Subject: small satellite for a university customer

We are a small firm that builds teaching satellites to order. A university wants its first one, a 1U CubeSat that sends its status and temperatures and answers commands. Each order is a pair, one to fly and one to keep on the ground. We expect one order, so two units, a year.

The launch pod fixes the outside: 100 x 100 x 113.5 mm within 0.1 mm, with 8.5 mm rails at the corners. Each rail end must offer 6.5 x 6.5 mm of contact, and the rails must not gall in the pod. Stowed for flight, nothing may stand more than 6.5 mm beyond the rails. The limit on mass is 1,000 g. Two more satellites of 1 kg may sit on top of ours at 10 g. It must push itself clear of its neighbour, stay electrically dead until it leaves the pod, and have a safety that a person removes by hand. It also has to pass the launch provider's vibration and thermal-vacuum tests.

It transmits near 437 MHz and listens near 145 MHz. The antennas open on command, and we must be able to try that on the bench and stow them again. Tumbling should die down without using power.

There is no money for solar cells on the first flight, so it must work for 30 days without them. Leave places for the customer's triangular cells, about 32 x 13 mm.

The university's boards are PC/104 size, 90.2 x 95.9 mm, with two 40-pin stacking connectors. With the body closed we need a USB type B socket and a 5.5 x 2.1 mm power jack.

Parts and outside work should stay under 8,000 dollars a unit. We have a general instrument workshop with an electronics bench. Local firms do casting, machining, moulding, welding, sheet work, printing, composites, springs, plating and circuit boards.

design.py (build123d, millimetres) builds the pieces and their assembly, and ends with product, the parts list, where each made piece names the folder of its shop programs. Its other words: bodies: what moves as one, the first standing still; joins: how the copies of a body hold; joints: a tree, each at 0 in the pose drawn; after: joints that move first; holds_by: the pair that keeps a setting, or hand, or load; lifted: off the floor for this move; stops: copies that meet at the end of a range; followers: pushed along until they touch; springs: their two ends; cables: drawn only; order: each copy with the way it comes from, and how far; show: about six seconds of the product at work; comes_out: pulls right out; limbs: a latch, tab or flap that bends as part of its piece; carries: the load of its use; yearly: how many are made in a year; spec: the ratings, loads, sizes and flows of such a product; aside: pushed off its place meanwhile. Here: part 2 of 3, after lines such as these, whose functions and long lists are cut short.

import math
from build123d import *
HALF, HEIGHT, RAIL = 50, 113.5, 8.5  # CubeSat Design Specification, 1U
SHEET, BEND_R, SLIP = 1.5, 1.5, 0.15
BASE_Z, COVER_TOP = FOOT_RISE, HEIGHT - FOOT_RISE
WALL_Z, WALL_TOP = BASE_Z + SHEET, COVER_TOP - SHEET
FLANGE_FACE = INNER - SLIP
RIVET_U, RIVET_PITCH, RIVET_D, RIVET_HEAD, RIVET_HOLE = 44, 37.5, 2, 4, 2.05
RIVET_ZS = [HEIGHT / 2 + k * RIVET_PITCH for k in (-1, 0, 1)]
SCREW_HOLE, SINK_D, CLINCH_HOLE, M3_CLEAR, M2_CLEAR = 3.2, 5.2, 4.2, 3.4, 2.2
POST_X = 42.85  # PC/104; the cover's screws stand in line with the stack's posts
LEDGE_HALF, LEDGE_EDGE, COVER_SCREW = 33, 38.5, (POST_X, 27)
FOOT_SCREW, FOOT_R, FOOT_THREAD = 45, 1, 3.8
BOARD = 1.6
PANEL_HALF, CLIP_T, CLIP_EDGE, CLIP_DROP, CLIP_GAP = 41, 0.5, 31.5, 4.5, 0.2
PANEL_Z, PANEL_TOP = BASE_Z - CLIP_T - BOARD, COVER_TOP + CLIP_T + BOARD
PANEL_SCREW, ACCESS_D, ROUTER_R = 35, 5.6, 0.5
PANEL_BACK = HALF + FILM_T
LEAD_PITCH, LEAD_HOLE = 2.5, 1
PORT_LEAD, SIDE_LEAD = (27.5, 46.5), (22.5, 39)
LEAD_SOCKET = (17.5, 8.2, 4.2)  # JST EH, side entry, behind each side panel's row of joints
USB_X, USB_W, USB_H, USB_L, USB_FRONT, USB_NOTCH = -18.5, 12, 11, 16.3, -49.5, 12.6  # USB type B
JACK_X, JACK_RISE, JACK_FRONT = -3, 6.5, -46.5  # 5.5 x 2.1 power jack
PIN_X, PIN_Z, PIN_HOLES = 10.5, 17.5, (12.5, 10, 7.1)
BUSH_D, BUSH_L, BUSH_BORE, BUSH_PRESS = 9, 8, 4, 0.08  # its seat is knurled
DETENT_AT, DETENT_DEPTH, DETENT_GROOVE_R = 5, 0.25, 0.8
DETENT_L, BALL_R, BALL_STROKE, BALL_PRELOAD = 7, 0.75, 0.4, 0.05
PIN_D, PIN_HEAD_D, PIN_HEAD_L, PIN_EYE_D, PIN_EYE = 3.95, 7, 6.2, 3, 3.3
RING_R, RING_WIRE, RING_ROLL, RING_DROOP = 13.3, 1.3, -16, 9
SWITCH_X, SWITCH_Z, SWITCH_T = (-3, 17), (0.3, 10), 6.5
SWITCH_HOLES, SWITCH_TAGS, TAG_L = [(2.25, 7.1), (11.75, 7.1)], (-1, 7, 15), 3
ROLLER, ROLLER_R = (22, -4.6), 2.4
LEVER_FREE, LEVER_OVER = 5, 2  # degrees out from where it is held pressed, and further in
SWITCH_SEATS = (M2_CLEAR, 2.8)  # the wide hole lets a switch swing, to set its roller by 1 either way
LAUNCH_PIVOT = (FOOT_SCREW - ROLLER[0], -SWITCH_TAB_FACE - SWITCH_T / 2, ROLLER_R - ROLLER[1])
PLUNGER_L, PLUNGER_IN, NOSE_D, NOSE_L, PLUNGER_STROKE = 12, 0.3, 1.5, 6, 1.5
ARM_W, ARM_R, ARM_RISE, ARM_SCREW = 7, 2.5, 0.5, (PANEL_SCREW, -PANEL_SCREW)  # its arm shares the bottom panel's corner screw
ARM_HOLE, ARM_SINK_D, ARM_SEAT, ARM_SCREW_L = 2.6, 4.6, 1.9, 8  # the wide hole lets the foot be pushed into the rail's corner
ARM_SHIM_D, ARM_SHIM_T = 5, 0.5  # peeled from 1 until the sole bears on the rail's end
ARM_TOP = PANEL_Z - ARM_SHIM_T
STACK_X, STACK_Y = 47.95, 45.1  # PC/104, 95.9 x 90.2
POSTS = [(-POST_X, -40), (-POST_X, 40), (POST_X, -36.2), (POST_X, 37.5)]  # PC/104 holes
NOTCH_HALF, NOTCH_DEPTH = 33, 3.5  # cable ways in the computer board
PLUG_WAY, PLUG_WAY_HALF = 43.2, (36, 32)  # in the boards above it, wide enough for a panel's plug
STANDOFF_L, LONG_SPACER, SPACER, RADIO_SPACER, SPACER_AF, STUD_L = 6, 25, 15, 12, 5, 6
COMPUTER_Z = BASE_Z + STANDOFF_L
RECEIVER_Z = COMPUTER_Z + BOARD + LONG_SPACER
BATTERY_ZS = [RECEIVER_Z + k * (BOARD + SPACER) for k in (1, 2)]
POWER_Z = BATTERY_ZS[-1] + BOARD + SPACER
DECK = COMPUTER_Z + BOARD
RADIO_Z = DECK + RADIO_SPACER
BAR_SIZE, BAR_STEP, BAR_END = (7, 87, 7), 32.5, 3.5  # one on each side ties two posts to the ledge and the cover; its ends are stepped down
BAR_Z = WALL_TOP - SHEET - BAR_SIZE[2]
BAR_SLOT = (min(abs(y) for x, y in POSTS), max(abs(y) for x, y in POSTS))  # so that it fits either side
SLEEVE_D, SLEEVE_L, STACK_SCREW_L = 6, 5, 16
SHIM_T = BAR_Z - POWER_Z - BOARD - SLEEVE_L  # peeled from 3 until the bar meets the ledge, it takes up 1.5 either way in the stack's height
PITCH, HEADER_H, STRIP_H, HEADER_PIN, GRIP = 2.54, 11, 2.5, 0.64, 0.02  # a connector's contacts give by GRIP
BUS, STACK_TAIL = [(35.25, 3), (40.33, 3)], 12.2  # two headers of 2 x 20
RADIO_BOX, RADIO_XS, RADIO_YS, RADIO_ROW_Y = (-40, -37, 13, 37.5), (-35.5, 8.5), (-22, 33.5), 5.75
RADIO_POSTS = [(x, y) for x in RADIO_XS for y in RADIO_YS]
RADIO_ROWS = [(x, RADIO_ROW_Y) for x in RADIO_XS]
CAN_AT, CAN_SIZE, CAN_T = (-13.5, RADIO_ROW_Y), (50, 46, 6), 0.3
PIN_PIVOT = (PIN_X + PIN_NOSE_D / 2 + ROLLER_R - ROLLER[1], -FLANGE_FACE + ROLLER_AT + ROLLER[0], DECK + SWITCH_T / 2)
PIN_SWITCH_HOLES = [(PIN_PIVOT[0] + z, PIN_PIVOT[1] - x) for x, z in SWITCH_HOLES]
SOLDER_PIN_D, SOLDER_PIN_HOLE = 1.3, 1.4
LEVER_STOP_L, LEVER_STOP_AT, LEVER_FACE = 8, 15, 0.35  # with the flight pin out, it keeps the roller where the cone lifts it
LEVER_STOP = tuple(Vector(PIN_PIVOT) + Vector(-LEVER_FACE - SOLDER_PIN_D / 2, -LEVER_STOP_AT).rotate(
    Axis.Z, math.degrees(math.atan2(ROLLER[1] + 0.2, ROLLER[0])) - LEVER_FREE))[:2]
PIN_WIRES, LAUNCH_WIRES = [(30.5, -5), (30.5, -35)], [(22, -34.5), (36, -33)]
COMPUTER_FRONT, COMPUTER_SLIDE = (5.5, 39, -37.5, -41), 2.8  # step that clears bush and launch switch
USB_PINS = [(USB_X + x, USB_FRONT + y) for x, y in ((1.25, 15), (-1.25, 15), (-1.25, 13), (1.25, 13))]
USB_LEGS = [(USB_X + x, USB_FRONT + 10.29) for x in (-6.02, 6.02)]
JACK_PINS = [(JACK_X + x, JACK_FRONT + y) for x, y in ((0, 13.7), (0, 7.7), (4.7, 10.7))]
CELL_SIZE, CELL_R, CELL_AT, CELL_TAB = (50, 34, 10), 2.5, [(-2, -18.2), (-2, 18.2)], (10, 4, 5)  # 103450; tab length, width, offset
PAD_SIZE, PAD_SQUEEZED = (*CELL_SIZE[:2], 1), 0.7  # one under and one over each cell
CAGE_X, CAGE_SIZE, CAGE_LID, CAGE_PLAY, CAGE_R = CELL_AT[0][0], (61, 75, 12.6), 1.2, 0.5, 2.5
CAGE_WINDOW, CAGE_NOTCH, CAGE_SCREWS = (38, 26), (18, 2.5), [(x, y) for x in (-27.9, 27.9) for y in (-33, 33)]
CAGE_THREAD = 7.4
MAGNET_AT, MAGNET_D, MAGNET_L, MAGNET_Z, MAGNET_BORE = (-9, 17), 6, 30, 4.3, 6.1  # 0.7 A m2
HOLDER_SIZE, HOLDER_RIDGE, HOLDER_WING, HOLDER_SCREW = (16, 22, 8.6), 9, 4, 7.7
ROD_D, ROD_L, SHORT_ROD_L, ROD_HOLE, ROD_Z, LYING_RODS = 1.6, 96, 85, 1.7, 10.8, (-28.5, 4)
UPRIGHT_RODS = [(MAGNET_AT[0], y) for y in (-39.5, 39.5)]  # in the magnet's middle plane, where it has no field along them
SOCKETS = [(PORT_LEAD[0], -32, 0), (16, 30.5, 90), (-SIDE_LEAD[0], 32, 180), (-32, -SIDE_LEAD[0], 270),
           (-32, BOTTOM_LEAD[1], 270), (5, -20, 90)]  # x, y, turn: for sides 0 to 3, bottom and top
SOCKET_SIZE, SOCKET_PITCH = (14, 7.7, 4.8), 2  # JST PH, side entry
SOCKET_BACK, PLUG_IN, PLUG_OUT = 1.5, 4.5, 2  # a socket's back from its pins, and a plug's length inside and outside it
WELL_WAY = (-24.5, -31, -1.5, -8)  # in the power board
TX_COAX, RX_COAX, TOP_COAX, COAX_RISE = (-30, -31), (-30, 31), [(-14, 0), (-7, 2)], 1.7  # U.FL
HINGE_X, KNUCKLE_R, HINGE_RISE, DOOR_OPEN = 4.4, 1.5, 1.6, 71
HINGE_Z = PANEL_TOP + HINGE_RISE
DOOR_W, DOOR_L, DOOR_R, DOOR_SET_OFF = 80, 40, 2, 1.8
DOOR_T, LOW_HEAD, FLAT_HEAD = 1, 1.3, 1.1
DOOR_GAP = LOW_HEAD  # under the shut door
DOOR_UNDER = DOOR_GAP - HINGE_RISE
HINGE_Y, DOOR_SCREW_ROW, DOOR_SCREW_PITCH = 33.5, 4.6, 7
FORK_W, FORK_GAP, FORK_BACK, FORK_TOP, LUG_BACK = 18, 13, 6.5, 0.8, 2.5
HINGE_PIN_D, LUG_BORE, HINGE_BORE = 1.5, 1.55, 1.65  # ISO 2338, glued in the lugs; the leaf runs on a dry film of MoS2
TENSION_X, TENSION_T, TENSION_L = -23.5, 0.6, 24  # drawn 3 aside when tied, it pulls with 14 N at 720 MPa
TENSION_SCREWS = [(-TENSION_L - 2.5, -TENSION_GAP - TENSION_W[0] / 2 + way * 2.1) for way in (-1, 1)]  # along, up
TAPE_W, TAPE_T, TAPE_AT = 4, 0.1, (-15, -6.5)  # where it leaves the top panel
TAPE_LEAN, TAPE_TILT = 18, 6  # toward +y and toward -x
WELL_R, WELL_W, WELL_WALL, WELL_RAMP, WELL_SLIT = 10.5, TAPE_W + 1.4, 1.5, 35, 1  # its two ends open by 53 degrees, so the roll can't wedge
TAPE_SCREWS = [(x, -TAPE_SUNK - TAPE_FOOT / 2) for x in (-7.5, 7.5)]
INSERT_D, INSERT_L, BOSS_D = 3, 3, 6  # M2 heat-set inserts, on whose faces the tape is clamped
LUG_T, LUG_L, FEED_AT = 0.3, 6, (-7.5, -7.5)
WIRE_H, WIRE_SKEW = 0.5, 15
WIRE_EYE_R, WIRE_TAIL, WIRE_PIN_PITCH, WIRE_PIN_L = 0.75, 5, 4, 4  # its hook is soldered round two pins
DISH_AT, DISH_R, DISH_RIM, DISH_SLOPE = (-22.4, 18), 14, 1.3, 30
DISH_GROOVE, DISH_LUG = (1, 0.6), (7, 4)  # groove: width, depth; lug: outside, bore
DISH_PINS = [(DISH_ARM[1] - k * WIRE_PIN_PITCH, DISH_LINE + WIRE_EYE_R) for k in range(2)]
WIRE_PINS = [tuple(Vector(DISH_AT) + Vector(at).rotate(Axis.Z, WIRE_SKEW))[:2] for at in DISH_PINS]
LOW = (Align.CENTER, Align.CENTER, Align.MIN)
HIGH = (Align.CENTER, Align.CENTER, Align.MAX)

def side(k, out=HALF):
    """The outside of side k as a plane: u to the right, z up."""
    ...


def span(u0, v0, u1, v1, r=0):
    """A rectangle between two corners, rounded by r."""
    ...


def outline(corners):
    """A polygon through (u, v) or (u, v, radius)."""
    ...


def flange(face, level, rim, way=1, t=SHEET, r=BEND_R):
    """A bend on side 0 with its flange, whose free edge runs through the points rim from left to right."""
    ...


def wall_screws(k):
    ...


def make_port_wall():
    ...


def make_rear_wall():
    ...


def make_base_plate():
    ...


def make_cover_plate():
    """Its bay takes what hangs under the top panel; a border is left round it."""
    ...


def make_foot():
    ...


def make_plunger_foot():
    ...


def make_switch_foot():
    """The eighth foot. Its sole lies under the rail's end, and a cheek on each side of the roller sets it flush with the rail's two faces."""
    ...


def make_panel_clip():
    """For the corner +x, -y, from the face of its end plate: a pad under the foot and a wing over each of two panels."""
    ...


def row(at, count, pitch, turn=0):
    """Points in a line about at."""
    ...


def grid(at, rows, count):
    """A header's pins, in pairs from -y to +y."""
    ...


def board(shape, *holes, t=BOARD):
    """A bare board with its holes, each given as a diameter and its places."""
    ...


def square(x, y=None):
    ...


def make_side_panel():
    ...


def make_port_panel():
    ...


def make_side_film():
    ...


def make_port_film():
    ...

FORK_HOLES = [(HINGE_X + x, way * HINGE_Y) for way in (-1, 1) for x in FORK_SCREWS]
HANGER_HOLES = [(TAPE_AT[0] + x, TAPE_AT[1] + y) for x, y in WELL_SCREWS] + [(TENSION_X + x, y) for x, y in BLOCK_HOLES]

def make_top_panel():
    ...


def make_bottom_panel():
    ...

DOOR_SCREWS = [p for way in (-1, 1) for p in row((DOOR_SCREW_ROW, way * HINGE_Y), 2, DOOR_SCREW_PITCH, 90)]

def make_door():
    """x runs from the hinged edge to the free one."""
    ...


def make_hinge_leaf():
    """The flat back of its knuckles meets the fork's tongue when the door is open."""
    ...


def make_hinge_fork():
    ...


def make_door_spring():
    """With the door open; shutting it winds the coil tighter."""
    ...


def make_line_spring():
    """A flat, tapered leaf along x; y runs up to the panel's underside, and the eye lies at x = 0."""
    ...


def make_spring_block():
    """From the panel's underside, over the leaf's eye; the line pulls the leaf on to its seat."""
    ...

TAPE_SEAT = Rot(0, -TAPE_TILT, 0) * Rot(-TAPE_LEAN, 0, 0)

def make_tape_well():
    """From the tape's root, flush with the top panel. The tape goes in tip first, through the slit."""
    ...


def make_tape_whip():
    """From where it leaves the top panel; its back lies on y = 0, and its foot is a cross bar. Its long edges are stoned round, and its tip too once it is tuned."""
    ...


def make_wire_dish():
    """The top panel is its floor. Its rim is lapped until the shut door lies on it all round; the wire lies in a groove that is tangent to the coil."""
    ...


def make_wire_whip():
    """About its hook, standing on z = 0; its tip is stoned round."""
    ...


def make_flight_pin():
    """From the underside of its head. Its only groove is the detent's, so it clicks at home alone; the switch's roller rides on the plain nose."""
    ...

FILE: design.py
def make_pin_bush():
    """From its outer end, which is flush with the port flange."""
    bore, seat = BUSH_BORE / 2, (PIN_HOLES[2] + BUSH_PRESS) / 2
    with BuildPart() as bush:
        with BuildSketch(Plane.XZ):
            add(outline([(bore + 0.4, 0), (seat - 0.3, 0), (seat, 0.3), (seat, SHEET), (BUSH_D / 2, SHEET), (BUSH_D / 2, BUSH_L), (bore, BUSH_L), (bore, 0.4)]))
        revolve(axis=Axis.Z)
        with Locations(Plane.XZ), Locations((0, DETENT_AT)):
            Cylinder(1.5, BUSH_D, align=LOW, mode=Mode.SUBTRACT)  # M3
    return bush.part


# ---- Stack
def stack_outline():
    with BuildSketch() as shape:
        RectangleRounded(2 * STACK_X, 2 * STACK_Y, 1)
        for k in range(4):
            add(span(-PLUG_WAY_HALF[k % 2], -HALF, PLUG_WAY_HALF[k % 2], -PLUG_WAY, 1), rotation=90 * k, mode=Mode.SUBTRACT)
    return shape.sketch


STACK_HOLES = [(SCREW_HOLE, POSTS), (LEAD_HOLE, [p for at in BUS for p in grid(at, 2, 20)])]
ROD_WAYS = (M2_CLEAR, UPRIGHT_RODS)  # the rods pass clear, and are glued in the power board only
RADIO_HOLES = [(SCREW_HOLE, RADIO_POSTS), (LEAD_HOLE, [p for at in RADIO_ROWS for p in grid(at, 1, 12)])]


def make_computer_board():
    start, end, deep, shallow = COMPUTER_FRONT
    with BuildSketch() as shape:
        RectangleRounded(2 * STACK_X, 2 * STACK_Y, 1)
        with GridLocations(2 * STACK_X, 0, 2, 1):
            RectangleRounded(2 * NOTCH_DEPTH, 2 * NOTCH_HALF, 1, mode=Mode.SUBTRACT)
        add(span(start, -HALF, end, deep, 1), mode=Mode.SUBTRACT)
        add(span(start + 1, -HALF, HALF, shallow), mode=Mode.SUBTRACT)
        add(span(-NOTCH_HALF - 1, STACK_Y - COMPUTER_SLIDE, NOTCH_HALF + 1, HALF, 1), mode=Mode.SUBTRACT)
    return board(shape.sketch, *STACK_HOLES, ROD_WAYS, *RADIO_HOLES, *[(seat, [at]) for seat, at in zip(SWITCH_SEATS, PIN_SWITCH_HOLES)],
                 (LEAD_HOLE, PIN_WIRES + LAUNCH_WIRES), (SOLDER_PIN_HOLE, [LEVER_STOP]), (0.92, USB_PINS), (2.33, USB_LEGS), (1.6, JACK_PINS))


def make_transmitter_board():
    return board(span(*RADIO_BOX, 1), *RADIO_HOLES)


def make_receiver_board():
    return board(stack_outline(), *STACK_HOLES, ROD_WAYS)


def make_battery_board():
    return board(stack_outline(), *STACK_HOLES, ROD_WAYS, (2.7, [(CAGE_X + x, y) for x, y in CAGE_SCREWS]))


HOLDER_HOLES = row(MAGNET_AT, 2, 2 * HOLDER_SCREW, 90)


def make_power_board():
    with BuildSketch() as shape:
        add(stack_outline())
        add(span(*WELL_WAY, 2), mode=Mode.SUBTRACT)
    return board(shape.sketch, *STACK_HOLES, (ROD_HOLE, UPRIGHT_RODS), (SCREW_HOLE, HOLDER_HOLES),
                 (0.75, [p for x, y, turn in SOCKETS for p in row((x, y), 6, SOCKET_PITCH, turn)]))


def make_shield_can():
    x, y, z = CAN_SIZE[0] / 2, CAN_SIZE[1] / 2, CAN_SIZE[2]
    with BuildPart() as can:
        with Locations((0, 0, z)):
            Box(2 * x - 4 * CAN_T, 2 * y - 4 * CAN_T, CAN_T, align=HIGH)
        for turn, face, half in ((0, y, x), (90, x, y), (180, y, x), (270, x, y)):
            add(flange(face, z, [(way * (half - 4 * CAN_T), 0) for way in (-1, 1)], -1, CAN_T, CAN_T), rotation=(0, 0, turn))
    return can.part


CAGE_POCKETS = [(0, y) for x, y in CELL_AT]
CAGE_POCKET = (CELL_SIZE[0] + 2 * CAGE_PLAY, CELL_SIZE[1] + 2 * CAGE_PLAY)


def make_cell_cage():
    """It stands on the board and presses two cells between their pads; the tabs leave under its end wall."""
    with BuildPart() as cage:
        with BuildSketch():
            RectangleRounded(*CAGE_SIZE[:2], CAGE_R)
            with Locations(CAGE_POCKETS):
                RectangleRounded(*CAGE_WINDOW, 6, mode=Mode.SUBTRACT)
        extrude(amount=CAGE_SIZE[2])
        with BuildSketch(), Locations(CAGE_POCKETS):
            RectangleRounded(*CAGE_POCKET, CAGE_R)
        extrude(amount=CAGE_SIZE[2] - CAGE_LID, mode=Mode.SUBTRACT)
        with Locations([(-CAGE_SIZE[0] / 2, y) for x, y in CAGE_POCKETS]):
            Box(CAGE_SIZE[0] / 2, *CAGE_NOTCH, align=LOW, mode=Mode.SUBTRACT)
        with Locations(CAGE_SCREWS):
            Cylinder(1.25, CAGE_THREAD, align=LOW, mode=Mode.SUBTRACT)  # M2.5
            Cylinder(2.05 / 2, CAGE_THREAD + 1.4, align=LOW, mode=Mode.SUBTRACT)
    return cage.part


def make_cell_pad():
    with BuildPart() as pad:
        with BuildSketch():
            RectangleRounded(*PAD_SIZE[:2], CELL_R)
        extrude(amount=PAD_SIZE[2])
    return pad.part


def make_magnet_holder():
    with BuildPart() as holder:
        with BuildSketch():
            RectangleRounded(*HOLDER_SIZE[:2], 2)
            with GridLocations(0, 2 * HOLDER_SCREW, 1, 2):
                Circle(1.5, mode=Mode.SUBTRACT)  # M3
        extrude(amount=HOLDER_WING)
        Box(HOLDER_SIZE[0], HOLDER_RIDGE, HOLDER_SIZE[2], align=LOW)
        with Locations(Plane.YZ), Locations((0, MAGNET_Z)):
            Cylinder(MAGNET_BORE / 2, HOLDER_SIZE[0], mode=Mode.SUBTRACT)
    return holder.part


def bar_outline():
    return span(-BAR_SIZE[0] / 2, -BAR_SIZE[1] / 2, BAR_SIZE[0] / 2, BAR_SIZE[1] / 2, 1.5)


def make_stack_bar():
    """Its ends are screwed down on two posts of the stack; two of the cover's screws draw its top up against the ledge."""
    near, far = BAR_SLOT
    with BuildPart() as bar:
        with BuildSketch():
            add(bar_outline())
            with GridLocations(0, near + far, 1, 2):
                SlotCenterToCenter(far - near, M3_CLEAR, rotation=90, mode=Mode.SUBTRACT)
        extrude(amount=BAR_END)
        Box(BAR_SIZE[0], 2 * BAR_STEP, BAR_SIZE[2], align=LOW)
        with GridLocations(0, 2 * COVER_SCREW[1], 1, 2):
            Cylinder(1.5, BAR_SIZE[2], align=LOW, mode=Mode.SUBTRACT)  # M3
    return bar.part


# ---- Bought parts
def make_pan_screw(d, length):
    """ISO 7045."""
    head_d, head_h = {2: (4, 1.6), 2.5: (5, 2.1), 3: (5.6, 2.4)}[d]
    with BuildPart() as screw:
        with BuildSketch(Plane.XZ):
            add(outline([(0, -length), (0.4 * d, -length), (d / 2, 0.1 * d - length), (d / 2, 0), (head_d / 2, 0), (head_d / 2, head_h, head_h / 2), (0, head_h)]))
        revolve(axis=Axis.Z)
        with Locations((0, 0, head_h)):
            for turn in (0, 90):
                Box(0.9 * d, 0.2 * d, head_h / 2, rotation=(0, 0, turn), align=HIGH, mode=Mode.SUBTRACT)
    return screw.part


def make_low_screw(length, head=LOW_HEAD):
    """M2, low socket head."""
    with BuildPart() as screw:
        Cylinder(1.9, head, align=LOW)
        chamfer(screw.edges().sort_by(Axis.Z)[-1], 0.2)
        Cylinder(1, length, align=HIGH)
        with BuildSketch(Plane.XY.offset(head)):
            RegularPolygon(0.65, 6, major_radius=False)
        extrude(amount=0.3 - head, mode=Mode.SUBTRACT)
    return screw.part


def make_chassis_screw(length):
    """M3, small countersunk head."""
    with BuildPart() as screw:
        Cone(1.5, SINK_D / 2, SINK_D / 2 - 1.5, align=HIGH)
        Cylinder(1.5, length, align=HIGH)
        for turn in (0, 90):
            Box(2.6, 0.6, 1, rotation=(0, 0, turn), align=HIGH, mode=Mode.SUBTRACT)
    return screw.part


def make_nut(d):
    """ISO 4032."""
    flats, height = {2: (4, 1.6), 3: (5.5, 2.4)}[d]
    with BuildPart() as nut:
        with BuildSketch():
            RegularPolygon(flats / 2, 6, major_radius=False)
            Circle(d / 2, mode=Mode.SUBTRACT)
        extrude(amount=height)
    return nut.part


def make_clinch_nut(d):
    with BuildPart() as nut:
        Cylinder(3.15, 1.5, align=LOW)
        Cylinder(CLINCH_HOLE / 2, 0.9, align=HIGH)
        Hole(d / 2)
    return nut.part


def make_sleeve(d, bore, length):
    with BuildPart() as sleeve:
        Cylinder(d / 2, length, align=LOW)
        if bore:
            Hole(bore / 2)
    return sleeve.part


def make_insert():
    """M2, flush with z = 0."""
    with BuildPart() as insert:
        Cylinder(INSERT_D / 2, INSERT_L, align=HIGH)
        Hole(1)
    return insert.part


def make_rivet():
    """Flush outside, upset inside."""
    with BuildPart() as rivet:
        Cone(RIVET_D / 2, RIVET_HEAD / 2, (RIVET_HEAD - RIVET_D) / 2, align=HIGH)
        Cylinder(RIVET_D / 2, 2 * SHEET, align=HIGH)
        with Locations((0, 0, -2 * SHEET)):
            Cylinder(0.75 * RIVET_D, RIVET_D / 2, align=HIGH)
    return rivet.part


def make_spacer(length, stud=True):
    """Hexagon, M3."""
    with BuildPart() as spacer:
        with BuildSketch():
            RegularPolygon(SPACER_AF / 2, 6, major_radius=False)
        extrude(amount=length)
        with Locations((0, 0, length)):
            Hole(1.5, STUD_L if stud else length)
        if stud:
            Cylinder(1.5, STUD_L, align=HIGH)
    return spacer.part


def make_header(rows, count, height, tail, above="sockets"):
    """2.54 pitch, standing on z = 0 with its tails below; sockets above, or pins, or nothing."""
    with BuildPart() as header:
        Box(rows * PITCH, count * PITCH, height, align=LOW)
        with Locations(grid((0, 0), rows, count)):
            Box(HEADER_PIN, HEADER_PIN, tail, align=HIGH)
            with Locations((0, 0, height)):
                if above == "sockets":
                    Box(HEADER_PIN - GRIP, HEADER_PIN, height - 2, align=HIGH, mode=Mode.SUBTRACT)
                elif above == "pins":
                    Box(HEADER_PIN, HEADER_PIN, 6, align=LOW)
    return header.part


def make_usb_shell():
    """Placed by the computer board's holes, like the insert and the jack."""
    with BuildPart() as shell:
        with Locations((USB_X, USB_FRONT, 0)):
            Box(USB_W, USB_L, USB_H, align=(Align.CENTER, Align.MIN, Align.MIN))
        with BuildSketch(side(0, -USB_FRONT)), Locations((USB_X, USB_H / 2)):
            add(outline([(-4.2, -3.9), (4.2, -3.9), (4.2, 2.3), (2.8, 3.9), (-2.8, 3.9), (-4.2, 2.3)]))
        extrude(amount=-9, mode=Mode.SUBTRACT)
        for places, d in ((USB_PINS, 0.8), (USB_LEGS, 2)):
            with Locations(places), Locations((0, 0, 0.5)):
                Cylinder(d / 2, BOARD + 1.7, align=HIGH)
    return shell.part


def make_usb_insert():
    with BuildPart() as insert:
        with Locations((USB_X, USB_FRONT + 9, USB_H / 2)):
            Box(5.6, 8.3, 3.2, align=(Align.CENTER, Align.MAX, Align.CENTER))
    return insert.part


def make_jack():
    with BuildPart() as jack:
        with Locations((JACK_X, JACK_FRONT, 0)):
            Box(9, 14.4, 11, align=(Align.CENTER, Align.MIN, Align.MIN))
        with BuildSketch(side(0, -JACK_FRONT)), Locations((JACK_X, JACK_RISE)):
            Circle(3.2)
            Circle(1, mode=Mode.SUBTRACT)
        extrude(amount=-9.5, mode=Mode.SUBTRACT)
        with Locations(JACK_PINS), Locations((0, 0, 0.5)):
            Cylinder(0.7, BOARD + 1.7, align=HIGH)
    return jack.part


def make_switch_case():
    with BuildPart() as case:
        with BuildSketch(Plane.XZ):
            add(span(SWITCH_X[0], SWITCH_Z[0], SWITCH_X[1], SWITCH_Z[1], 0.5))
            with Locations(SWITCH_HOLES):
                Circle(M2_CLEAR / 2, mode=Mode.SUBTRACT)
            Circle(0.62, mode=Mode.SUBTRACT)
        extrude(amount=SWITCH_T / 2, both=True)
        with Locations([(x, 0, SWITCH_Z[1]) for x in SWITCH_TAGS]):
            Box(0.5, 2.8, TAG_L, align=LOW)
    return case.part


def make_switch_lever():
    with BuildPart() as lever:
        with BuildSketch(Plane.XZ):
            add(outline([(0, -0.35), (ROLLER[0], ROLLER[1] - 0.15), (ROLLER[0], ROLLER[1] + 0.15), (0, -0.05)]))
            Circle(0.6)
        extrude(amount=2, both=True)
        with Locations(Plane.XZ), Locations(ROLLER):
            Cylinder(ROLLER_R, 3.2)
    return lever.part


def make_plunger():
    with BuildPart() as body:
        Cylinder(1.5, PLUNGER_L, align=LOW)
        Cylinder(NOSE_D / 2 + 0.03, NOSE_L - PLUNGER_IN, align=LOW, mode=Mode.SUBTRACT)
        with Locations((0, 0, PLUNGER_L)):
            Box(3, 0.5, 0.8, align=HIGH, mode=Mode.SUBTRACT)
    return body.part


def make_plunger_nose():
    with BuildPart() as nose:
        Cylinder(NOSE_D / 2, NOSE_L, align=LOW)
        fillet(nose.edges().sort_by(Axis.Z)[0], 0.5)
    return nose.part


def make_detent():
    """From its nose; the ball stands out below."""
    with BuildPart() as body:
        Cylinder(1.5, DETENT_L, align=LOW)
        Cylinder(BALL_R + 0.03, 3 * BALL_R, align=LOW, mode=Mode.SUBTRACT)
        with Locations((0, 0, DETENT_L)):
            Box(3, 0.4, 0.8, align=HIGH, mode=Mode.SUBTRACT)
    return body.part


def make_detent_ball():
    with BuildPart() as ball:
        Sphere(BALL_R, align=LOW)
    return ball.part


def make_ring():
    """Two turns of flattened wire."""
    with BuildPart() as ring:
        with BuildSketch(Plane.XZ), Locations((RING_R, 0)), GridLocations(0, 0.9, 1, 2):
            RectangleRounded(RING_WIRE, 1.1, 0.5)
        revolve(axis=Axis.Z)
    return ring.part


def make_cell():
    """It lies on its pad, with its two tabs on the board at z = 0."""
    end, (length, width, apart) = -CELL_SIZE[0] / 2, CELL_TAB
    with BuildPart() as cell:
        with BuildSketch(Plane.XY.offset(PAD_SQUEEZED)):
            RectangleRounded(*CELL_SIZE[:2], CELL_R)
        extrude(amount=CELL_SIZE[2])
        fillet(cell.faces().sort_by(Axis.Z)[-1].edges(), 1)
        with BuildSketch(Plane.XZ.offset(apart), Plane.XZ.offset(-apart)):
            add(outline([(end + 1, 1.5), (end - 5.5, 1.5), (end - 7, 0.3), (end - length, 0.3), (end - length, 0), (end - 6.9, 0), (end - 5.4, 1.2), (end + 1, 1.2)]))
        extrude(amount=width / 2, both=True)
    return cell.part


def plug_nose(size, over=0):
    """Keyed by a rib on top."""
    length, _, height = size
    with BuildSketch() as nose:
        add(span((1.2 - over - length) / 2, 0.6, (length + over - 1.2) / 2, height - 0.6))
        add(span(-4, 0.6, 4, height))
    return nose.sketch


def make_socket(size, pitch):
    """Side entry, about its row of pins; the mouth looks to -y."""
    with BuildPart() as socket:
        with Locations((0, SOCKET_BACK, 0)):
            Box(*size, align=(Align.CENTER, Align.MAX, Align.MIN))
        with BuildSketch(side(0, size[1] - SOCKET_BACK)):
            add(plug_nose(size))
        extrude(amount=-PLUG_IN, mode=Mode.SUBTRACT)
        with Locations(row((0, 0), 6, pitch)):
            Box(0.5, 0.5, BOARD + 0.4, align=HIGH)
    return socket.part


def make_plug(size):
    """Placed like its socket."""
    with BuildPart() as plug:
        with Locations((0, SOCKET_BACK - size[1], 0.3)):
            Box(size[0] - 0.2, PLUG_OUT, size[2] - 0.3, align=(Align.CENTER, Align.MAX, Align.MIN))
        with BuildSketch(side(0, size[1] - SOCKET_BACK)):
            add(plug_nose(size, 2 * GRIP))
        extrude(amount=-PLUG_IN)
    return plug.part

def make_solder_lug():
    """Its tail runs along y."""
    with BuildPart() as lug:
        with BuildSketch():
            Circle(2.2)
            add(span(-1, 0, 1, LUG_L))
            Circle(M2_CLEAR / 2, mode=Mode.SUBTRACT)
        extrude(amount=LUG_T)
    return lug.part


def make_coax_socket():
    with BuildPart() as socket:
        Box(3, 3, 0.4, align=LOW)
        Cylinder(1, 1.3, align=LOW)
    return socket.part


def make_coax_plug():
    """Its cable leaves along -x."""
    with BuildPart() as plug:
        with Locations((0, 0, 0.4)):
            Cylinder(1.45, 2.1, align=LOW)
        with Locations((0, 0, COAX_RISE)):
            Box(4, 1.5, 1.4, align=(Align.MAX, Align.CENTER, Align.CENTER))
        Cylinder(1 - GRIP / 2, 1.3, align=LOW, mode=Mode.SUBTRACT)
    return plug.part


# ---- Places
FLIP = Rot(180, 0, 0)
TOP_CORNERS = [Pos(0, 0, COVER_TOP) * Rot(0, 0, 90 * k) for k in range(4)]
BASE_CORNERS = [Pos(0, 0, BASE_Z) * Rot(0, 0, 90 * k) * FLIP for k in range(4)]  # +x +y, then to the left round the frame
ON_CLIP = Pos(FOOT_SCREW, -FOOT_SCREW, CLIP_T) * Rot(0, 0, -90)
UNDER_PLATE = Pos(FOOT_SCREW, -FOOT_SCREW, -SHEET) * FLIP
PLUNGERS = [(FOOT_SCREW, FOOT_SCREW), (-FOOT_SCREW, -FOOT_SCREW)]
HINGES = [Pos(HINGE_X, way * HINGE_Y, HINGE_Z) for way in (-1, 1)]
DOOR = Pos(HINGE_X, 0, HINGE_Z) * Rot(0, DOOR_OPEN, 0) * Pos(-DOOR_SET_OFF, 0, DOOR_UNDER) * Rot(0, 0, 180)
LAUNCH_SWITCH = Pos(LAUNCH_PIVOT)
PIN_SWITCH = Plane(PIN_PIVOT, x_dir=(0, -1, 0), z_dir=(1, 0, 0)).location
PIN_AXIS = Pos(PIN_X, -FLANGE_FACE, PIN_Z) * Rot(0, RING_ROLL, 0)
RING = PIN_AXIS * Pos(0, 0.2 - PIN_EYE, 0) * Rot(RING_DROOP, 0, 0) * Pos(0, -RING_R, 0)
LEVELS = [RECEIVER_Z, *BATTERY_ZS, POWER_Z]
BUSH = Pos(PIN_X, -FLANGE_FACE, PIN_Z) * Rot(-90, 0, 0)
BALL = Pos(PIN_X, DETENT_AT - FLANGE_FACE, PIN_Z + PIN_D / 2 - DETENT_DEPTH)
WELL = Pos(*TAPE_AT, PANEL_TOP)
TAPE = WELL * TAPE_SEAT
TAPE_BOLTS = [TAPE * Plane.XZ.location * Pos(at) for at in TAPE_SCREWS]
DISH = Pos(*DISH_AT, PANEL_TOP) * Rot(0, 0, WIRE_SKEW)
WIRE = DISH * Pos(*DISH_PINS[0], DOOR_GAP - DISH_GROOVE[1])
BLOCK = Pos(TENSION_X, 0, PANEL_TOP - BOARD)
LINE_SPRING = BLOCK * Plane.YZ.location
COAX_PLACES = [Pos(*TX_COAX, RADIO_Z + BOARD), Pos(*RX_COAX, RECEIVER_Z + BOARD), *[Pos(*at, PANEL_TOP - BOARD) * Rot(0, 0, -90) * FLIP for at in TOP_COAX]]
SOCKET_PLACES = [Pos(x, y, POWER_Z + BOARD) * Rot(0, 0, turn) for x, y, turn in SOCKETS]
LEAD_PLACES = [side(k, PANEL_BACK).location * Pos(SIDE_LEAD if k else PORT_LEAD) * FLIP for k in range(4)]
WALL_SCREWS = [side(k).location * Pos(at) for k in range(4) for at in wall_screws(k)]
SWITCH_SCREWS = [switch * Pos(x, 0, z) * Rot(turn, 0, 0) * Pos(0, 0, SWITCH_T / 2) for switch, turn in ((LAUNCH_SWITCH, 90), (PIN_SWITCH, 90)) for x, z in SWITCH_HOLES]

if __name__ == "__main__":
    clip, plain_foot, plunger_foot, side_panel = make_panel_clip(), make_foot(), make_plunger_foot(), make_side_panel()
    fork, leaf, door_spring, stack_bar, side_film = make_hinge_fork(), make_hinge_leaf(), make_door_spring(), make_stack_bar(), make_side_film()
    battery_board, cage, cell, cell_pad = make_battery_board(), make_cell_cage(), make_cell(), make_cell_pad()
    chassis_screw, pan_screw, switch_screw, cage_screw = make_chassis_screw(5), make_pan_screw(3, 5), make_pan_screw(2, 10), make_pan_screw(2.5, 8)
    door_screw, small_screw, panel_screw, flat_screw = make_low_screw(2.5, FLAT_HEAD), make_low_screw(4), make_low_screw(5), make_low_screw(5, FLAT_HEAD)
    cover_screw, stack_screw, tape_screw = make_chassis_screw(8), make_pan_screw(3, STACK_SCREW_L), make_low_screw(INSERT_L)
    sleeve, shim = make_sleeve(SLEEVE_D, SCREW_HOLE, SLEEVE_L), make_sleeve(SLEEVE_D, SCREW_HOLE, SHIM_T)
    insert, wire_pin = make_insert(), make_sleeve(SOLDER_PIN_D, 0, WIRE_PIN_L)
    small_nut, plunger_nut, panel_nut = make_nut(2), make_nut(3), make_clinch_nut(2)
    clinch_nut, standoff, rivet = make_clinch_nut(3), make_sleeve(CLINCH_HOLE, 3, STANDOFF_L), make_rivet()
    long_spacer, spacer, radio_spacer = make_spacer(LONG_SPACER), make_spacer(SPACER), make_spacer(RADIO_SPACER, False)
    base_header, extender, header = (make_header(2, 20, HEADER_H, tail) for tail in (2.8, 8, STACK_TAIL))
    top_header = make_header(2, 20, STRIP_H, STACK_TAIL, None)
    radio_socket, radio_header = make_header(1, 12, RADIO_SPACER - STRIP_H, 2.8), make_header(1, 12, STRIP_H, 2.8, "pins")
    switch_case, switch_lever, plunger, nose = make_switch_case(), make_switch_lever(), make_plunger(), make_plunger_nose()
    socket, plug, coax_socket, coax_plug = make_socket(SOCKET_SIZE, SOCKET_PITCH), make_plug(SOCKET_SIZE), make_coax_socket(), make_coax_plug()
    lead_socket, lead_plug = make_socket(LEAD_SOCKET, LEAD_PITCH), make_plug(LEAD_SOCKET)
    rod, short_rod, hinge_pin = make_sleeve(ROD_D, 0, ROD_L), make_sleeve(ROD_D, 0, SHORT_ROD_L), make_sleeve(HINGE_PIN_D, 0, FORK_W)
    assembly = Compound(children=[
        Pos() * make_base_plate(),  # Base plate-1
        Pos() * make_port_wall(),  # Port wall-1
        Rot(0, 0, 180) * make_rear_wall(),  # Rear wall-1
        Pos() * make_cover_plate(),  # Cover plate-1
        *[side(k).location * Pos(-RIVET_U, z) * rivet for k in (0, 2) for z in RIVET_ZS],  # Rivet
        *[at * Pos(0, 0, FLANGE_FACE - SHEET - HALF) * FLIP * clinch_nut for at in WALL_SCREWS],  # Clinch nut
        *[at * chassis_screw for at in WALL_SCREWS],  # Chassis screw
        *[Pos(x, y, COVER_TOP) * cover_screw for x, y in square(*COVER_SCREW)],  # Cover screw
        *[Pos(x, y, BASE_Z) * standoff for x, y in POSTS],  # Standoff
        *[at * clip for at in BASE_CORNERS + TOP_CORNERS],  # Panel clip
        *[at * ON_CLIP * plain_foot for at in BASE_CORNERS[1:2] + TOP_CORNERS],  # Foot
        *[at * UNDER_PLATE * pan_screw for at in BASE_CORNERS[1:2] + TOP_CORNERS],  # M3 screw
        *[at * ON_CLIP * plunger_foot for at in BASE_CORNERS[::2]],  # Plunger foot
        Pos() * make_switch_foot(),  # Switch foot-1
        Pos(*ARM_SCREW, ARM_TOP) * make_sleeve(ARM_SHIM_D, M2_CLEAR, ARM_SHIM_T),  # Foot shim-1
        Pos(*ARM_SCREW, ARM_SEAT) * FLIP * make_low_screw(ARM_SCREW_L),  # Foot screw-1
        *[Pos(x, y, PLUNGER_IN) * plunger for x, y in PLUNGERS],  # Plunger
        *[Pos(x, y) * nose for x, y in PLUNGERS],  # Plunger nose
        *[Pos(x, y, WALL_Z) * Rot(0, 0, 45) * plunger_nut for x, y in PLUNGERS],  # Plunger nut
        *[at * switch_case for at in (LAUNCH_SWITCH, PIN_SWITCH)],  # Switch
        *[at * switch_lever for at in (LAUNCH_SWITCH, PIN_SWITCH)],  # Switch lever
        *[at * switch_screw for at in SWITCH_SCREWS],  # Switch screw
        *[at * Pos(0, 0, -SWITCH_T - t) * FLIP * small_nut for at, t in zip(SWITCH_SCREWS, (SHEET, SHEET, BOARD, BOARD))],  # M2 nut
        Pos(*LEVER_STOP, COMPUTER_Z - 0.8) * make_sleeve(SOLDER_PIN_D, 0, LEVER_STOP_L),  # Lever stop-1
        BUSH * make_pin_bush(),  # Pin bush-1
        BALL * Pos(0, 0, BALL_STROKE - BALL_PRELOAD) * make_detent(),  # Detent-1
        BALL * make_detent_ball(),  # Detent ball-1
        PIN_AXIS * Rot(-90, 0, 0) * make_flight_pin(),  # Flight pin-1
        RING * make_ring(),  # Pull ring-1
        side(0, PANEL_BACK).location * make_port_panel(),  # Port panel-1
        *[side(k, PANEL_BACK).location * side_panel for k in (1, 2, 3)],  # Side panel
        side(0).location * make_port_film(),  # Port film-1
        *[side(k).location * side_film for k in (1, 2, 3)],  # Side film
        *[at * lead_socket for at in LEAD_PLACES],  # Lead socket
        *[at * lead_plug for at in LEAD_PLACES],  # Lead plug
        Pos(0, 0, PANEL_Z) * make_bottom_panel(),  # Bottom panel-1
        Pos(0, 0, PANEL_TOP - BOARD) * make_top_panel(),  # Top panel-1
        *[Pos(x, y, PANEL_Z) * FLIP * panel_screw for x, y in square(PANEL_SCREW) if (x, y) != ARM_SCREW],  # Panel screw
        *[Pos(x, y, PANEL_TOP) * panel_screw for x, y in square(PANEL_SCREW)],  # Panel screw
        *[Pos(x, y, WALL_Z) * panel_nut for x, y in square(PANEL_SCREW)],  # Panel nut
        *[Pos(x, y, WALL_TOP) * FLIP * panel_nut for x, y in square(PANEL_SCREW)],  # Panel nut
        *[Pos(x, y, PANEL_TOP - BOARD) * FLIP * small_screw for x, y in FORK_HOLES],  # M2 screw
        WELL * make_tape_well(),  # Tape well-1
        TAPE * make_tape_whip(),  # Tape whip-1
        TAPE_BOLTS[1] * Pos(0, 0, TAPE_T) * make_solder_lug(),  # Solder lug-1
        *[at * insert for at in TAPE_BOLTS],  # Insert
        *[at * Pos(0, 0, t) * tape_screw for at, t in zip(TAPE_BOLTS, (TAPE_T, TAPE_T + LUG_T))],  # Tape screw
        BLOCK * make_spring_block(),  # Spring block-1
        LINE_SPRING * make_line_spring(),  # Line spring-1
        *[LINE_SPRING * Pos(*at, TENSION_T) * small_screw for at in TENSION_SCREWS],  # M2 screw
        *[Pos(*at, PANEL_TOP) * flat_screw for at in HANGER_HOLES],  # Flat screw
        *[Pos(*at, PANEL_TOP - BOARD - WELL_WALL) * Rot(0, 0, 30) * FLIP * small_nut for at in HANGER_HOLES[:2]],  # M2 nut
        DISH * make_wire_dish(),  # Wire dish-1
        WIRE * make_wire_whip(),  # Wire whip-1
        *[Pos(*at, PANEL_TOP - BOARD - 0.4) * wire_pin for at in WIRE_PINS],  # Wire pin
        DOOR * make_door(),  # Door-1
        *[DOOR * Pos(at) * FLIP * door_screw for at in DOOR_SCREWS],  # Door screw
        *[at * fork for at in HINGES],  # Hinge fork
        *[at * Rot(0, DOOR_OPEN, 0) * leaf for at in HINGES],  # Hinge leaf
        *[at * Pos(0, FORK_W / 2, 0) * Rot(90, 0, 0) * hinge_pin for at in HINGES],  # Hinge pin
        *[at * door_spring for at in HINGES],  # Door spring
        Pos(0, 0, COMPUTER_Z) * make_computer_board(),  # Computer board-1
        Pos(0, 0, DECK) * make_usb_shell(),  # USB socket-1
        Pos(0, 0, DECK) * make_usb_insert(),  # USB insert-1
        Pos(0, 0, DECK) * make_jack(),  # Power jack-1
        *[Pos(*at, DECK) * base_header for at in BUS],  # Base header
        *[Pos(*at, DECK + HEADER_H) * extender for at in BUS],  # Header extender
        *[Pos(*at, z + BOARD) * header for z in LEVELS[:-1] for at in BUS],  # Stacking header
        *[Pos(*at, POWER_Z + BOARD) * top_header for at in BUS],  # Top header
        *[Pos(*at, DECK) * radio_socket for at in RADIO_ROWS],  # Radio socket
        *[Pos(*at, RADIO_Z) * FLIP * radio_header for at in RADIO_ROWS],  # Radio header
        *[Pos(*at, DECK) * radio_spacer for at in RADIO_POSTS],  # Radio spacer
        *[Pos(*at, COMPUTER_Z) * FLIP * pan_screw for at in RADIO_POSTS],  # M3 screw
        *[Pos(*at, RADIO_Z + BOARD) * pan_screw for at in RADIO_POSTS],  # M3 screw
        Pos(0, 0, RADIO_Z) * make_transmitter_board(),  # Transmitter board-1
        Pos(*CAN_AT, RADIO_Z + BOARD) * make_shield_can(),  # Shield can-1
        Pos(0, 0, RECEIVER_Z) * make_receiver_board(),  # Receiver board-1
        *[Pos(0, 0, z) * battery_board for z in BATTERY_ZS],  # Battery board
        *[Pos(*at, z + BOARD + rise) * cell_pad for z in BATTERY_ZS for rise in (0, PAD_SQUEEZED + CELL_SIZE[2]) for at in CELL_AT],  # Cell pad
        *[Pos(*at, z + BOARD) * cell for z in BATTERY_ZS for at in CELL_AT],  # Cell
        *[Pos(CAGE_X, 0, z + BOARD) * cage for z in BATTERY_ZS],  # Cell cage
        *[Pos(CAGE_X + x, y, z) * FLIP * cage_screw for z in BATTERY_ZS for x, y in CAGE_SCREWS],  # Cage screw
        Pos(0, 0, POWER_Z) * make_power_board(),  # Power board-1
        Pos(*MAGNET_AT, POWER_Z + BOARD) * make_magnet_holder(),  # Magnet holder-1
        *[Pos(*at, POWER_Z) * FLIP * pan_screw for at in HOLDER_HOLES],  # M3 screw
        Pos(*MAGNET_AT, POWER_Z + BOARD + MAGNET_Z) * Rot(0, 90, 0) * Pos(0, 0, -MAGNET_L / 2) * make_sleeve(MAGNET_D, 0, MAGNET_L),  # Magnet-1
        *[Pos(x, ROD_L / 2, ROD_Z) * Rot(90, 0, 0) * rod for x in LYING_RODS],  # Damping rod
        *[Pos(*at, WALL_Z) * short_rod for at in UPRIGHT_RODS],  # Short damping rod
        *[Pos(*at, DECK) * long_spacer for at in POSTS],  # Long spacer
        *[Pos(*at, z + BOARD) * spacer for z in LEVELS[:-1] for at in POSTS],  # Spacer
        *[Pos(*at, POWER_Z + BOARD) * sleeve for at in POSTS],  # Top sleeve
        *[Pos(*at, BAR_Z - SHIM_T) * shim for at in POSTS],  # Stack shim
        *[Pos(way * POST_X, 0, BAR_Z) * stack_bar for way in (-1, 1)],  # Stack bar
        *[Pos(*at, BAR_Z + BAR_END) * stack_screw for at in POSTS],  # Stack screw
        *[at * socket for at in SOCKET_PLACES],  # Panel socket
        *[at * plug for at in SOCKET_PLACES],  # Panel plug
        *[at * coax_socket for at in COAX_PLACES],  # Coax socket
        *[at * coax_plug for at in COAX_PLACES],  # Coax plug
    ])


def copies(name, first, last=None):
    """Names of the copies first to last, or 1 to first."""
    return [f"{name}-{k}" for k in (range(first, last + 1) if last else range(1, first + 1))]


def made(name, material, finish, **words):
    return {name: {"folder": name.lower().replace(" ", "_"), "material": material, "finish": finish, **words}}


def thread(male, d, start, end):
    return {"male": male, "d": d, "pitch": {2: 0.4, 3: 0.5}[d], "from": [0, 0, start], "to": [0, 0, end]}


def bought(name, what, material, finish, grams, *threads, **words):
    return {name: {"bought": what, "material": material, "finish": finish, "grams": grams, **({"threads": list(threads)} if threads else {}), **words}}


def put(names, way=None, travel=20, **words):
    return {"put": [names] if isinstance(names, str) else names, **({"from": list(way), "travel": travel} if way else {}), **words}


def cable(d, finish, *corners):
    """A cable on the frame along straight runs, with a bend at each corner."""
    points, r = [Vector(p) for p in corners], 3.5 * d
    through = [(points[0], (points[1] - points[0]).normalized())]
    for a, b, c in zip(points, points[1:], points[2:]):
        come, go = (b - a).normalized(), (c - b).normalized()
        back = r * math.tan(math.radians(come.get_angle(go)) / 2)
        through += [(b - come * back, come), (b + go * back, go)]
    through.append((points[-1], (points[-1] - points[-2]).normalized()))
    kept = [now for now, last in zip(through, [None] + through) if last is None or (now[0] - last[0]).length > 0.05]
    return {"d": d, "finish": finish, "through": [["frame", [round(v, 2) for v in p], [round(v, 3) for v in way]] for p, way in kept]}


UP, DOWN = (0, 0, 1), (0, 0, -1)
OUT = [(0, -1, 0), (1, 0, 0), (0, 1, 0), (-1, 0, 0)]
CHANNEL, COAX_CHANNEL, LEAD_D, LEAD_FOLD = 46, 44.6, 1.5, (25, 11)  # cables rise between stack and wall; a side panel's lead has a fold of slack there
PLUG_Z, UNDER_TOP, LOOP_ZS = POWER_Z + BOARD + SOCKET_SIZE[2] / 2, PANEL_TOP - BOARD, (98, 100.7, 103)  # the cover's cables lie in loops at three levels
COAX_TURN_Z = 92.5  # they turn in below the stack's bars
STEEL, SHEET_ALLOY, BAR_ALLOY = "stainless steel 304", "aluminium 5052-H32", "aluminium 6061-T6"
RAIL_GREY, CHROMATE = "#8b8a8c hard anodised aluminium", "#c2ab72 aluminium"
PANELS, FILMS = ["Port panel-1", *copies("Side panel", 3)], ["Port film-1", *copies("Side film", 3)]
PANEL_GREEN, DOOR_GREEN = "#14402e", "#167a44"
PIN_DRAWN = dict.fromkeys(("Flight pin-1", "Pull ring-1"), [0, -50, 0])
TAPE_PIVOT, TAPE_FOLD, WIRE_PIVOT, WIRE_SWING = 0.6, 90 + TAPE_LEAN, 47, -58


def plug_end(place, size=SOCKET_SIZE, beyond=0):
    return (place * Pos(0, SOCKET_BACK - size[1] - PLUG_OUT - beyond, size[2] / 2)).position


def panel_lead(k):
    start, end, (across, high) = plug_end(LEAD_PLACES[k], LEAD_SOCKET), plug_end(SOCKET_PLACES[k]), LEAD_FOLD
    u, last_u, low = side(k).to_local_coords(start).X, side(k).to_local_coords(end).X, start.Z + 13
    way = [(u, start.Z + 6), (u, low), (u - across, low), (u - across, low + high), (last_u, low + high), (last_u, PLUG_Z)]
    return cable(LEAD_D, "grey plastic", start, start + (0, 0, 1.2), *[side(k, CHANNEL).from_local_coords(p) for p in way], end)


def coax(start, level, loop, end):
    (x, y), z, under = start, level + BOARD + COAX_RISE, UNDER_TOP - COAX_RISE
    return cable(1.13, "#b07a4a plastic", (x - 4, y, z), (-COAX_CHANNEL, y, z), (-COAX_CHANNEL, y, COAX_TURN_Z), *loop, (end[0], loop[-1][1], LOOP_ZS[2]),
                 (end[0], end[1] + 12, LOOP_ZS[2]), (end[0], end[1] + 6, under), (end[0], end[1] + 4, under))


def switch_wire(tag, hole, top):
    return cable(1, "white plastic", tag, (tag.X, tag.Y, top), (*hole, top), (*hole, DECK))


def battery_steps(k):
    return [put(f"Battery board-{k}"), put(copies("Stacking header", 2 * k + 1, 2 * k + 1), UP), put(f"Stacking header-{2 * k + 2}", UP),
            put(copies("Cell pad", 4 * k - 3, 4 * k - 2), UP), put(copies("Cell", 2 * k - 1, 2 * k), UP), put(copies("Cell pad", 4 * k - 1, 4 * k), UP),
            put(f"Cell cage-{k}", UP), put(copies("Cage screw", 4 * k - 3, 4 * k), DOWN)]


product = {
    "name": "A 1U CubeSat",
    "yearly": 2,  # one to fly and one to keep
    "pieces": {
        **made("Base plate", SHEET_ALLOY, CHROMATE), **made("Cover plate", SHEET_ALLOY, CHROMATE),
        **made("Port wall", SHEET_ALLOY, RAIL_GREY), **made("Rear wall", SHEET_ALLOY, RAIL_GREY),
        **made("Foot", BAR_ALLOY, "#6c6a6e hard anodised aluminium"), **made("Plunger foot", BAR_ALLOY, "#6c6a6e hard anodised aluminium"),
        **made("Switch foot", BAR_ALLOY, RAIL_GREY),
        **made("Panel clip", STEEL, "stainless steel", flexible=True),  # its wings are set by hand until they nip the panels
        **made("Port panel", "FR4", f"{PANEL_GREEN} plastic"), **made("Side panel", "FR4", f"{PANEL_GREEN} plastic"),
        **made("Top panel", "FR4", f"{PANEL_GREEN} plastic"), **made("Bottom panel", "FR4", f"{PANEL_GREEN} plastic"), **made("Door", "FR4", f"{DOOR_GREEN} plastic"),
        **made("Port film", "PET", "#b8741a plastic"), **made("Side film", "PET", "#b8741a plastic"),
        **made("Hinge fork", BAR_ALLOY, "aluminium"), **made("Hinge leaf", BAR_ALLOY, "aluminium"),
        **made("Door spring", "stainless spring steel 301", "stainless steel", flexible=True),
        **made("Tape whip", "stainless spring steel 301", "#55524e steel", flexible=True),
        **made("Wire whip", "stainless spring steel 301", "#77746f steel", flexible=True),
        **made("Line spring", "stainless spring steel 301", "stainless steel", flexible=True), **made("Spring block", BAR_ALLOY, CHROMATE),
        **made("Tape well", "PA12", "black plastic"), **made("Wire dish", "phenolic laminate", "black plastic"),
        **made("Flight pin", "stainless steel 303", "stainless steel"), **made("Pin bush", "stainless steel 303", "stainless steel"),
        **made("Computer board", "FR4", "green plastic"), **made("Transmitter board", "FR4", "green plastic"), **made("Receiver board", "FR4", "green plastic"),
        **made("Battery board", "FR4", "green plastic"), **made("Power board", "FR4", "green plastic"),
        **made("Shield can", "brass C260", "brass"), **made("Cell cage", "acetal (POM)", "white plastic"), **made("Cell pad", "foam", "grey rubber"),
        **made("Magnet holder", BAR_ALLOY, "aluminium"), **made("Stack bar", BAR_ALLOY, CHROMATE),
        # Every screw, nut and spacer is locked with a drop of epoxy, which the joins leave out
        "Clinch nut": {"bought": "CLINCH M3", "finish": "stainless steel"}, "Standoff": {"bought": "STANDOFF M3x6", "finish": "stainless steel"},
        "M3 screw": {"bought": "ISO7045 M3x5", "finish": "stainless steel"}, "Switch screw": {"bought": "ISO7045 M2x10", "finish": "stainless steel"},
        "Cage screw": {"bought": "ISO7045 M2.5x8", "finish": "stainless steel"}, "Stack screw": {"bought": "ISO7045 M3x16", "finish": "stainless steel"},
        "Insert": {"bought": "INSERT M2x3", "finish": "brass"},
        "Plunger nut": {"bought": "ISO4032 M3", "finish": "stainless steel"}, "M2 nut": {"bought": "ISO4032 M2", "finish": "stainless steel"},
        **bought("Chassis screw", "countersunk screw M3 x 5, small head 5.2, A2", STEEL, "stainless steel", 0.3, thread(True, 3, -1.1, -5)),
        **bought("Cover screw", "countersunk screw M3 x 8, small head 5.2, A2", STEEL, "stainless steel", 0.45, thread(True, 3, -1.1, -8)),
        **bought("Tape screw", "low head socket screw M2 x 3, A2", STEEL, "stainless steel", 0.18, thread(True, 2, 0, -INSERT_L)),
        **bought("M2 screw", "low head socket screw M2 x 4, A2", STEEL, "stainless steel", 0.2, thread(True, 2, 0, -4)),
        **bought("Panel screw", "low head socket screw M2 x 5, A2", STEEL, "stainless steel", 0.22, thread(True, 2, 0, -5)),
        **bought("Foot screw", "low head socket screw M2 x 8, A2", STEEL, "stainless steel", 0.28, thread(True, 2, 0, -ARM_SCREW_L)),
        **bought("Foot shim", "laminated shim washer 2.2 x 5 x 1, peeled to fit in layers of 0.05", STEEL, "stainless steel", 0.06),
        **bought("Panel nut", "self-clinching nut M2, for a 4.2 hole", STEEL, "stainless steel", 0.4, thread(False, 2, 1.5, -0.9)),
        **bought("Door screw", "extra low head socket screw M2 x 2.5, A2", STEEL, "stainless steel", 0.16, thread(True, 2, 0, -2.5)),
        **bought("Flat screw", "extra low head socket screw M2 x 5, A2", STEEL, "stainless steel", 0.2, thread(True, 2, 0, -5)),
        **bought("Solder lug", "solder lug M2", "brass C260", "tin", 0.04), **bought("Lever stop", "solder pin 1.3 x 8", "brass C260", "tin", 0.09),
        **bought("Wire pin", "solder pin 1.3 x 4", "brass C260", "tin", 0.05),
        **bought("Top sleeve", "round spacer 3.2 x 6 x 5", BAR_ALLOY, "aluminium", 0.27),
        **bought("Stack shim", "laminated shim washer 3.2 x 6 x 3, peeled to fit in layers of 0.05", STEEL, "stainless steel", 0.24),
        **bought("Detent", "ball plunger M3 x 7, ball 1.5, stroke 0.4, 3 to 4.5 N", STEEL, "stainless steel", 0.25, thread(True, 3, 0, DETENT_L)),
        **bought("Detent ball", "ball plunger M3 x 7, ball 1.5, stroke 0.4, 3 to 4.5 N", "stainless steel 420", "stainless steel", 0.014),
        **bought("Rivet", "countersunk solid rivet 2 x 5", SHEET_ALLOY, "#b5a78c anodised aluminium", 0.05, set=True),
        **bought("Hinge pin", "parallel pin ISO 2338 1.5 h8 x 18", STEEL, "stainless steel", 0.25),
        **bought("Long spacer", "hexagon spacer M3 x 25, male-female", "brass C360", "nickel", 4.3, thread(True, 3, 0, -STUD_L),
                 thread(False, 3, LONG_SPACER, LONG_SPACER - STUD_L)),
        **bought("Spacer", "hexagon spacer M3 x 15, male-female", "brass C360", "nickel", 2.6, thread(True, 3, 0, -STUD_L), thread(False, 3, SPACER, SPACER - STUD_L)),
        **bought("Radio spacer", "hexagon spacer M3 x 12, tapped through", "brass C360", "nickel", 1.6, thread(False, 3, 0, RADIO_SPACER)),
        **bought("Plunger", "spring plunger M3 x 12, stroke 1.5, 2 to 4 N", STEEL, "stainless steel", 0.45, thread(True, 3, 0, PLUNGER_L)),
        **bought("Plunger nose", "spring plunger M3 x 12, stroke 1.5, 2 to 4 N", STEEL, "stainless steel", 0.08),
        **bought("Switch", "subminiature microswitch, changeover, 10 A, roller lever", "PBT-GF30", "black plastic", 1.9),
        **bought("Switch lever", "subminiature microswitch, changeover, 10 A, roller lever", STEEL, "stainless steel", 0.4),
        **bought("Pull ring", "split key ring 28", STEEL, "chrome", 1.5),
        **bought("USB socket", "USB type B socket, right angle", "brass C260", "nickel", 3),
        **bought("USB insert", "USB type B socket, right angle", "PBT-GF30", "white plastic", 0.3),
        **bought("Power jack", "power jack 5.5 x 2.1, 5 A, right angle", "PBT-GF30", "black plastic", 1.5),
        **bought("Base header", "PC/104 socket 2 x 20, short tails", "PBT-GF30", "black plastic", 5.5),
        **bought("Header extender", "PC/104 extender 2 x 20", "PBT-GF30", "black plastic", 6.2),
        **bought("Stacking header", "PC/104 stack-through socket 2 x 20", "PBT-GF30", "black plastic", 6.8),
        **bought("Top header", "pin strip 2 x 20, 2.54 pitch, long tails", "PBT-GF30", "black plastic", 3.2),
        **bought("Radio socket", "socket strip 1 x 12, 2.54 pitch", "PBT-GF30", "black plastic", 1.3),
        **bought("Radio header", "pin strip 1 x 12, 2.54 pitch", "PBT-GF30", "black plastic", 0.7),
        **bought("Panel socket", "JST PH socket, 6 ways, side entry", "PA6", "#efe6cf plastic", 0.4),
        **bought("Panel plug", "JST PH plug, 6 ways", "PA6", "white plastic", 0.4),
        **bought("Lead socket", "JST EH socket, 6 ways, side entry", "PA6", "#efe6cf plastic", 0.5), **bought("Lead plug", "JST EH plug, 6 ways", "PA6", "white plastic", 0.4),
        **bought("Coax socket", "U.FL socket", "brass C260", "brass", 0.02), **bought("Coax plug", "U.FL plug", "brass C260", "brass", 0.06),
        **bought("Cell", "lithium polymer cell 103450, 3.7 V 1700 mAh, with solder tabs", "aluminium 5052-H32", "aluminium", 36),
        **bought("Magnet", "alnico 5 rod magnet 6 x 30", "steel C45", "dark grey steel", 6.2),
        **bought("Damping rod", "annealed nickel-iron rod 1.6 x 96", STEEL, "nickel", 1.7),
        **bought("Short damping rod", "annealed nickel-iron rod 1.6 x 85", STEEL, "nickel", 1.5),
    },
    "bodies": {"frame": [], "door": ["Door-1", *copies("Hinge leaf", 2), *copies("Door screw", 4)], "flight pin": ["Flight pin-1", "Pull ring-1"],
               "detent ball": ["Detent ball-1"],
               "launch lever": ["Switch lever-1"], "pin lever": ["Switch lever-2"], "rear nose": ["Plunger nose-1"], "front nose": ["Plunger nose-2"]},

    "joins": [
        # Clinch nuts and standoffs are squeezed in until the sheet flows into their undercuts; they are drawn plain
        *[[c, "Base plate-1", "press"] for c in copies("Clinch nut", 6) + copies("Panel nut", 4) + copies("Standoff", 4) + ["Pin bush-1"]],
        *[[c, "Cover plate-1", "press"] for c in copies("Panel nut", 5, 8)],
        *[[c, "Tape well-1", "press"] for c in copies("Insert", 2)], *[[c, panel, "glue"] for c, panel in zip(FILMS, PANELS)],
        *[[c, wall, "stake"] for c in copies("Rivet", 6) for wall in ("Port wall-1", "Rear wall-1")],
        *[[pin, fork, "glue"] for pin, fork in zip(copies("Hinge pin", 2), copies("Hinge fork", 2))],
        ["Pull ring-1", "Flight pin-1", "linked"], ["Magnet-1", "Magnet holder-1", "glue"], ["Wire dish-1", "Top panel-1", "glue"],
        *[[c, "Base plate-1", "glue"] for c in copies("Damping rod", 2)], *[[c, "Power board-1", "glue"] for c in copies("Short damping rod", 2)],
        *[[c, "Computer board-1", "solder"] for c in ["USB socket-1", "Power jack-1", "Lever stop-1", *copies("Base header", 2), *copies("Radio socket", 2)]],
        *[[c, "Transmitter board-1", "solder"] for c in ["Shield can-1", "Coax socket-1", *copies("Radio header", 2)]],
        *[[c, "Receiver board-1", "solder"] for c in ["Coax socket-2", *copies("Stacking header", 2)]],
        *[[c, f"Battery board-{k}", "solder"] for k in (1, 2) for c in copies("Cell", 2 * k - 1, 2 * k) + copies("Stacking header", 2 * k + 1, 2 * k + 2)],
        *[[c, "Power board-1", "solder"] for c in copies("Top header", 2) + copies("Panel socket", 6)],
        *[[c, "Top panel-1", "solder"] for c in copies("Coax socket", 3, 4) + copies("Wire pin", 2)],
        *[["Wire whip-1", c, "solder"] for c in copies("Wire pin", 2)],
        *[[c, panel, "solder"] for c, panel in zip(copies("Lead socket", 4), PANELS)],
        *[[f"{a}-{k}", f"{b}-{k}", "press"] for a, b, n in (("Panel plug", "Panel socket", 6), ("Lead plug", "Lead socket", 4), ("Coax plug", "Coax socket", 4),
                                                           ("Header extender", "Base header", 2)) for k in range(1, n + 1)],
    ],
    # Springs hold the door open. Shut, whips and springs lift its edge with 3.6 N, with 4 N at 10 g and 5.2 N at the peaks of launch.
    #   A braided Dyneema line, tied through its small hole, pulls it straight down on the dish and two screw heads with 11 N.
    "joints": [
        {"name": "door", "type": "hinge", "on": "frame", "moves": "door", "at": [HINGE_X, 0, HINGE_Z], "axis": [0, 1, 0], "range": [-DOOR_OPEN, 0],
         "after": {"tape whip": TAPE_FOLD}},
        {"name": "flight pin", "type": "slide", "on": "frame", "moves": "flight pin", "at": [PIN_X, -FLANGE_FACE, PIN_Z], "axis": OUT[0], "range": [0, 25],
         "comes_out": True, "holds_by": ["Detent ball-1", "Flight pin-1"]},
        {"name": "detent", "type": "slide", "on": "frame", "moves": "detent ball", "at": BALL.position, "axis": UP, "range": [-BALL_PRELOAD, BALL_STROKE - BALL_PRELOAD]},
        {"name": "pin switch", "type": "hinge", "on": "frame", "moves": "pin lever", "at": PIN_PIVOT, "axis": UP, "range": [-LEVER_FREE, LEVER_OVER]},
        {"name": "launch switch", "type": "hinge", "on": "frame", "moves": "launch lever", "at": LAUNCH_PIVOT, "axis": [0, 1, 0], "range": [-LEVER_OVER, LEVER_FREE],
         "holds_by": "load", "lifted": True},
        *[{"name": f"{name} plunger", "type": "slide", "on": "frame", "moves": f"{name} nose", "at": [*at, PLUNGER_IN], "axis": DOWN, "range": [0, PLUNGER_STROKE],
           "holds_by": "load", "lifted": True} for name, at in zip(("rear", "front"), PLUNGERS)],
    ],
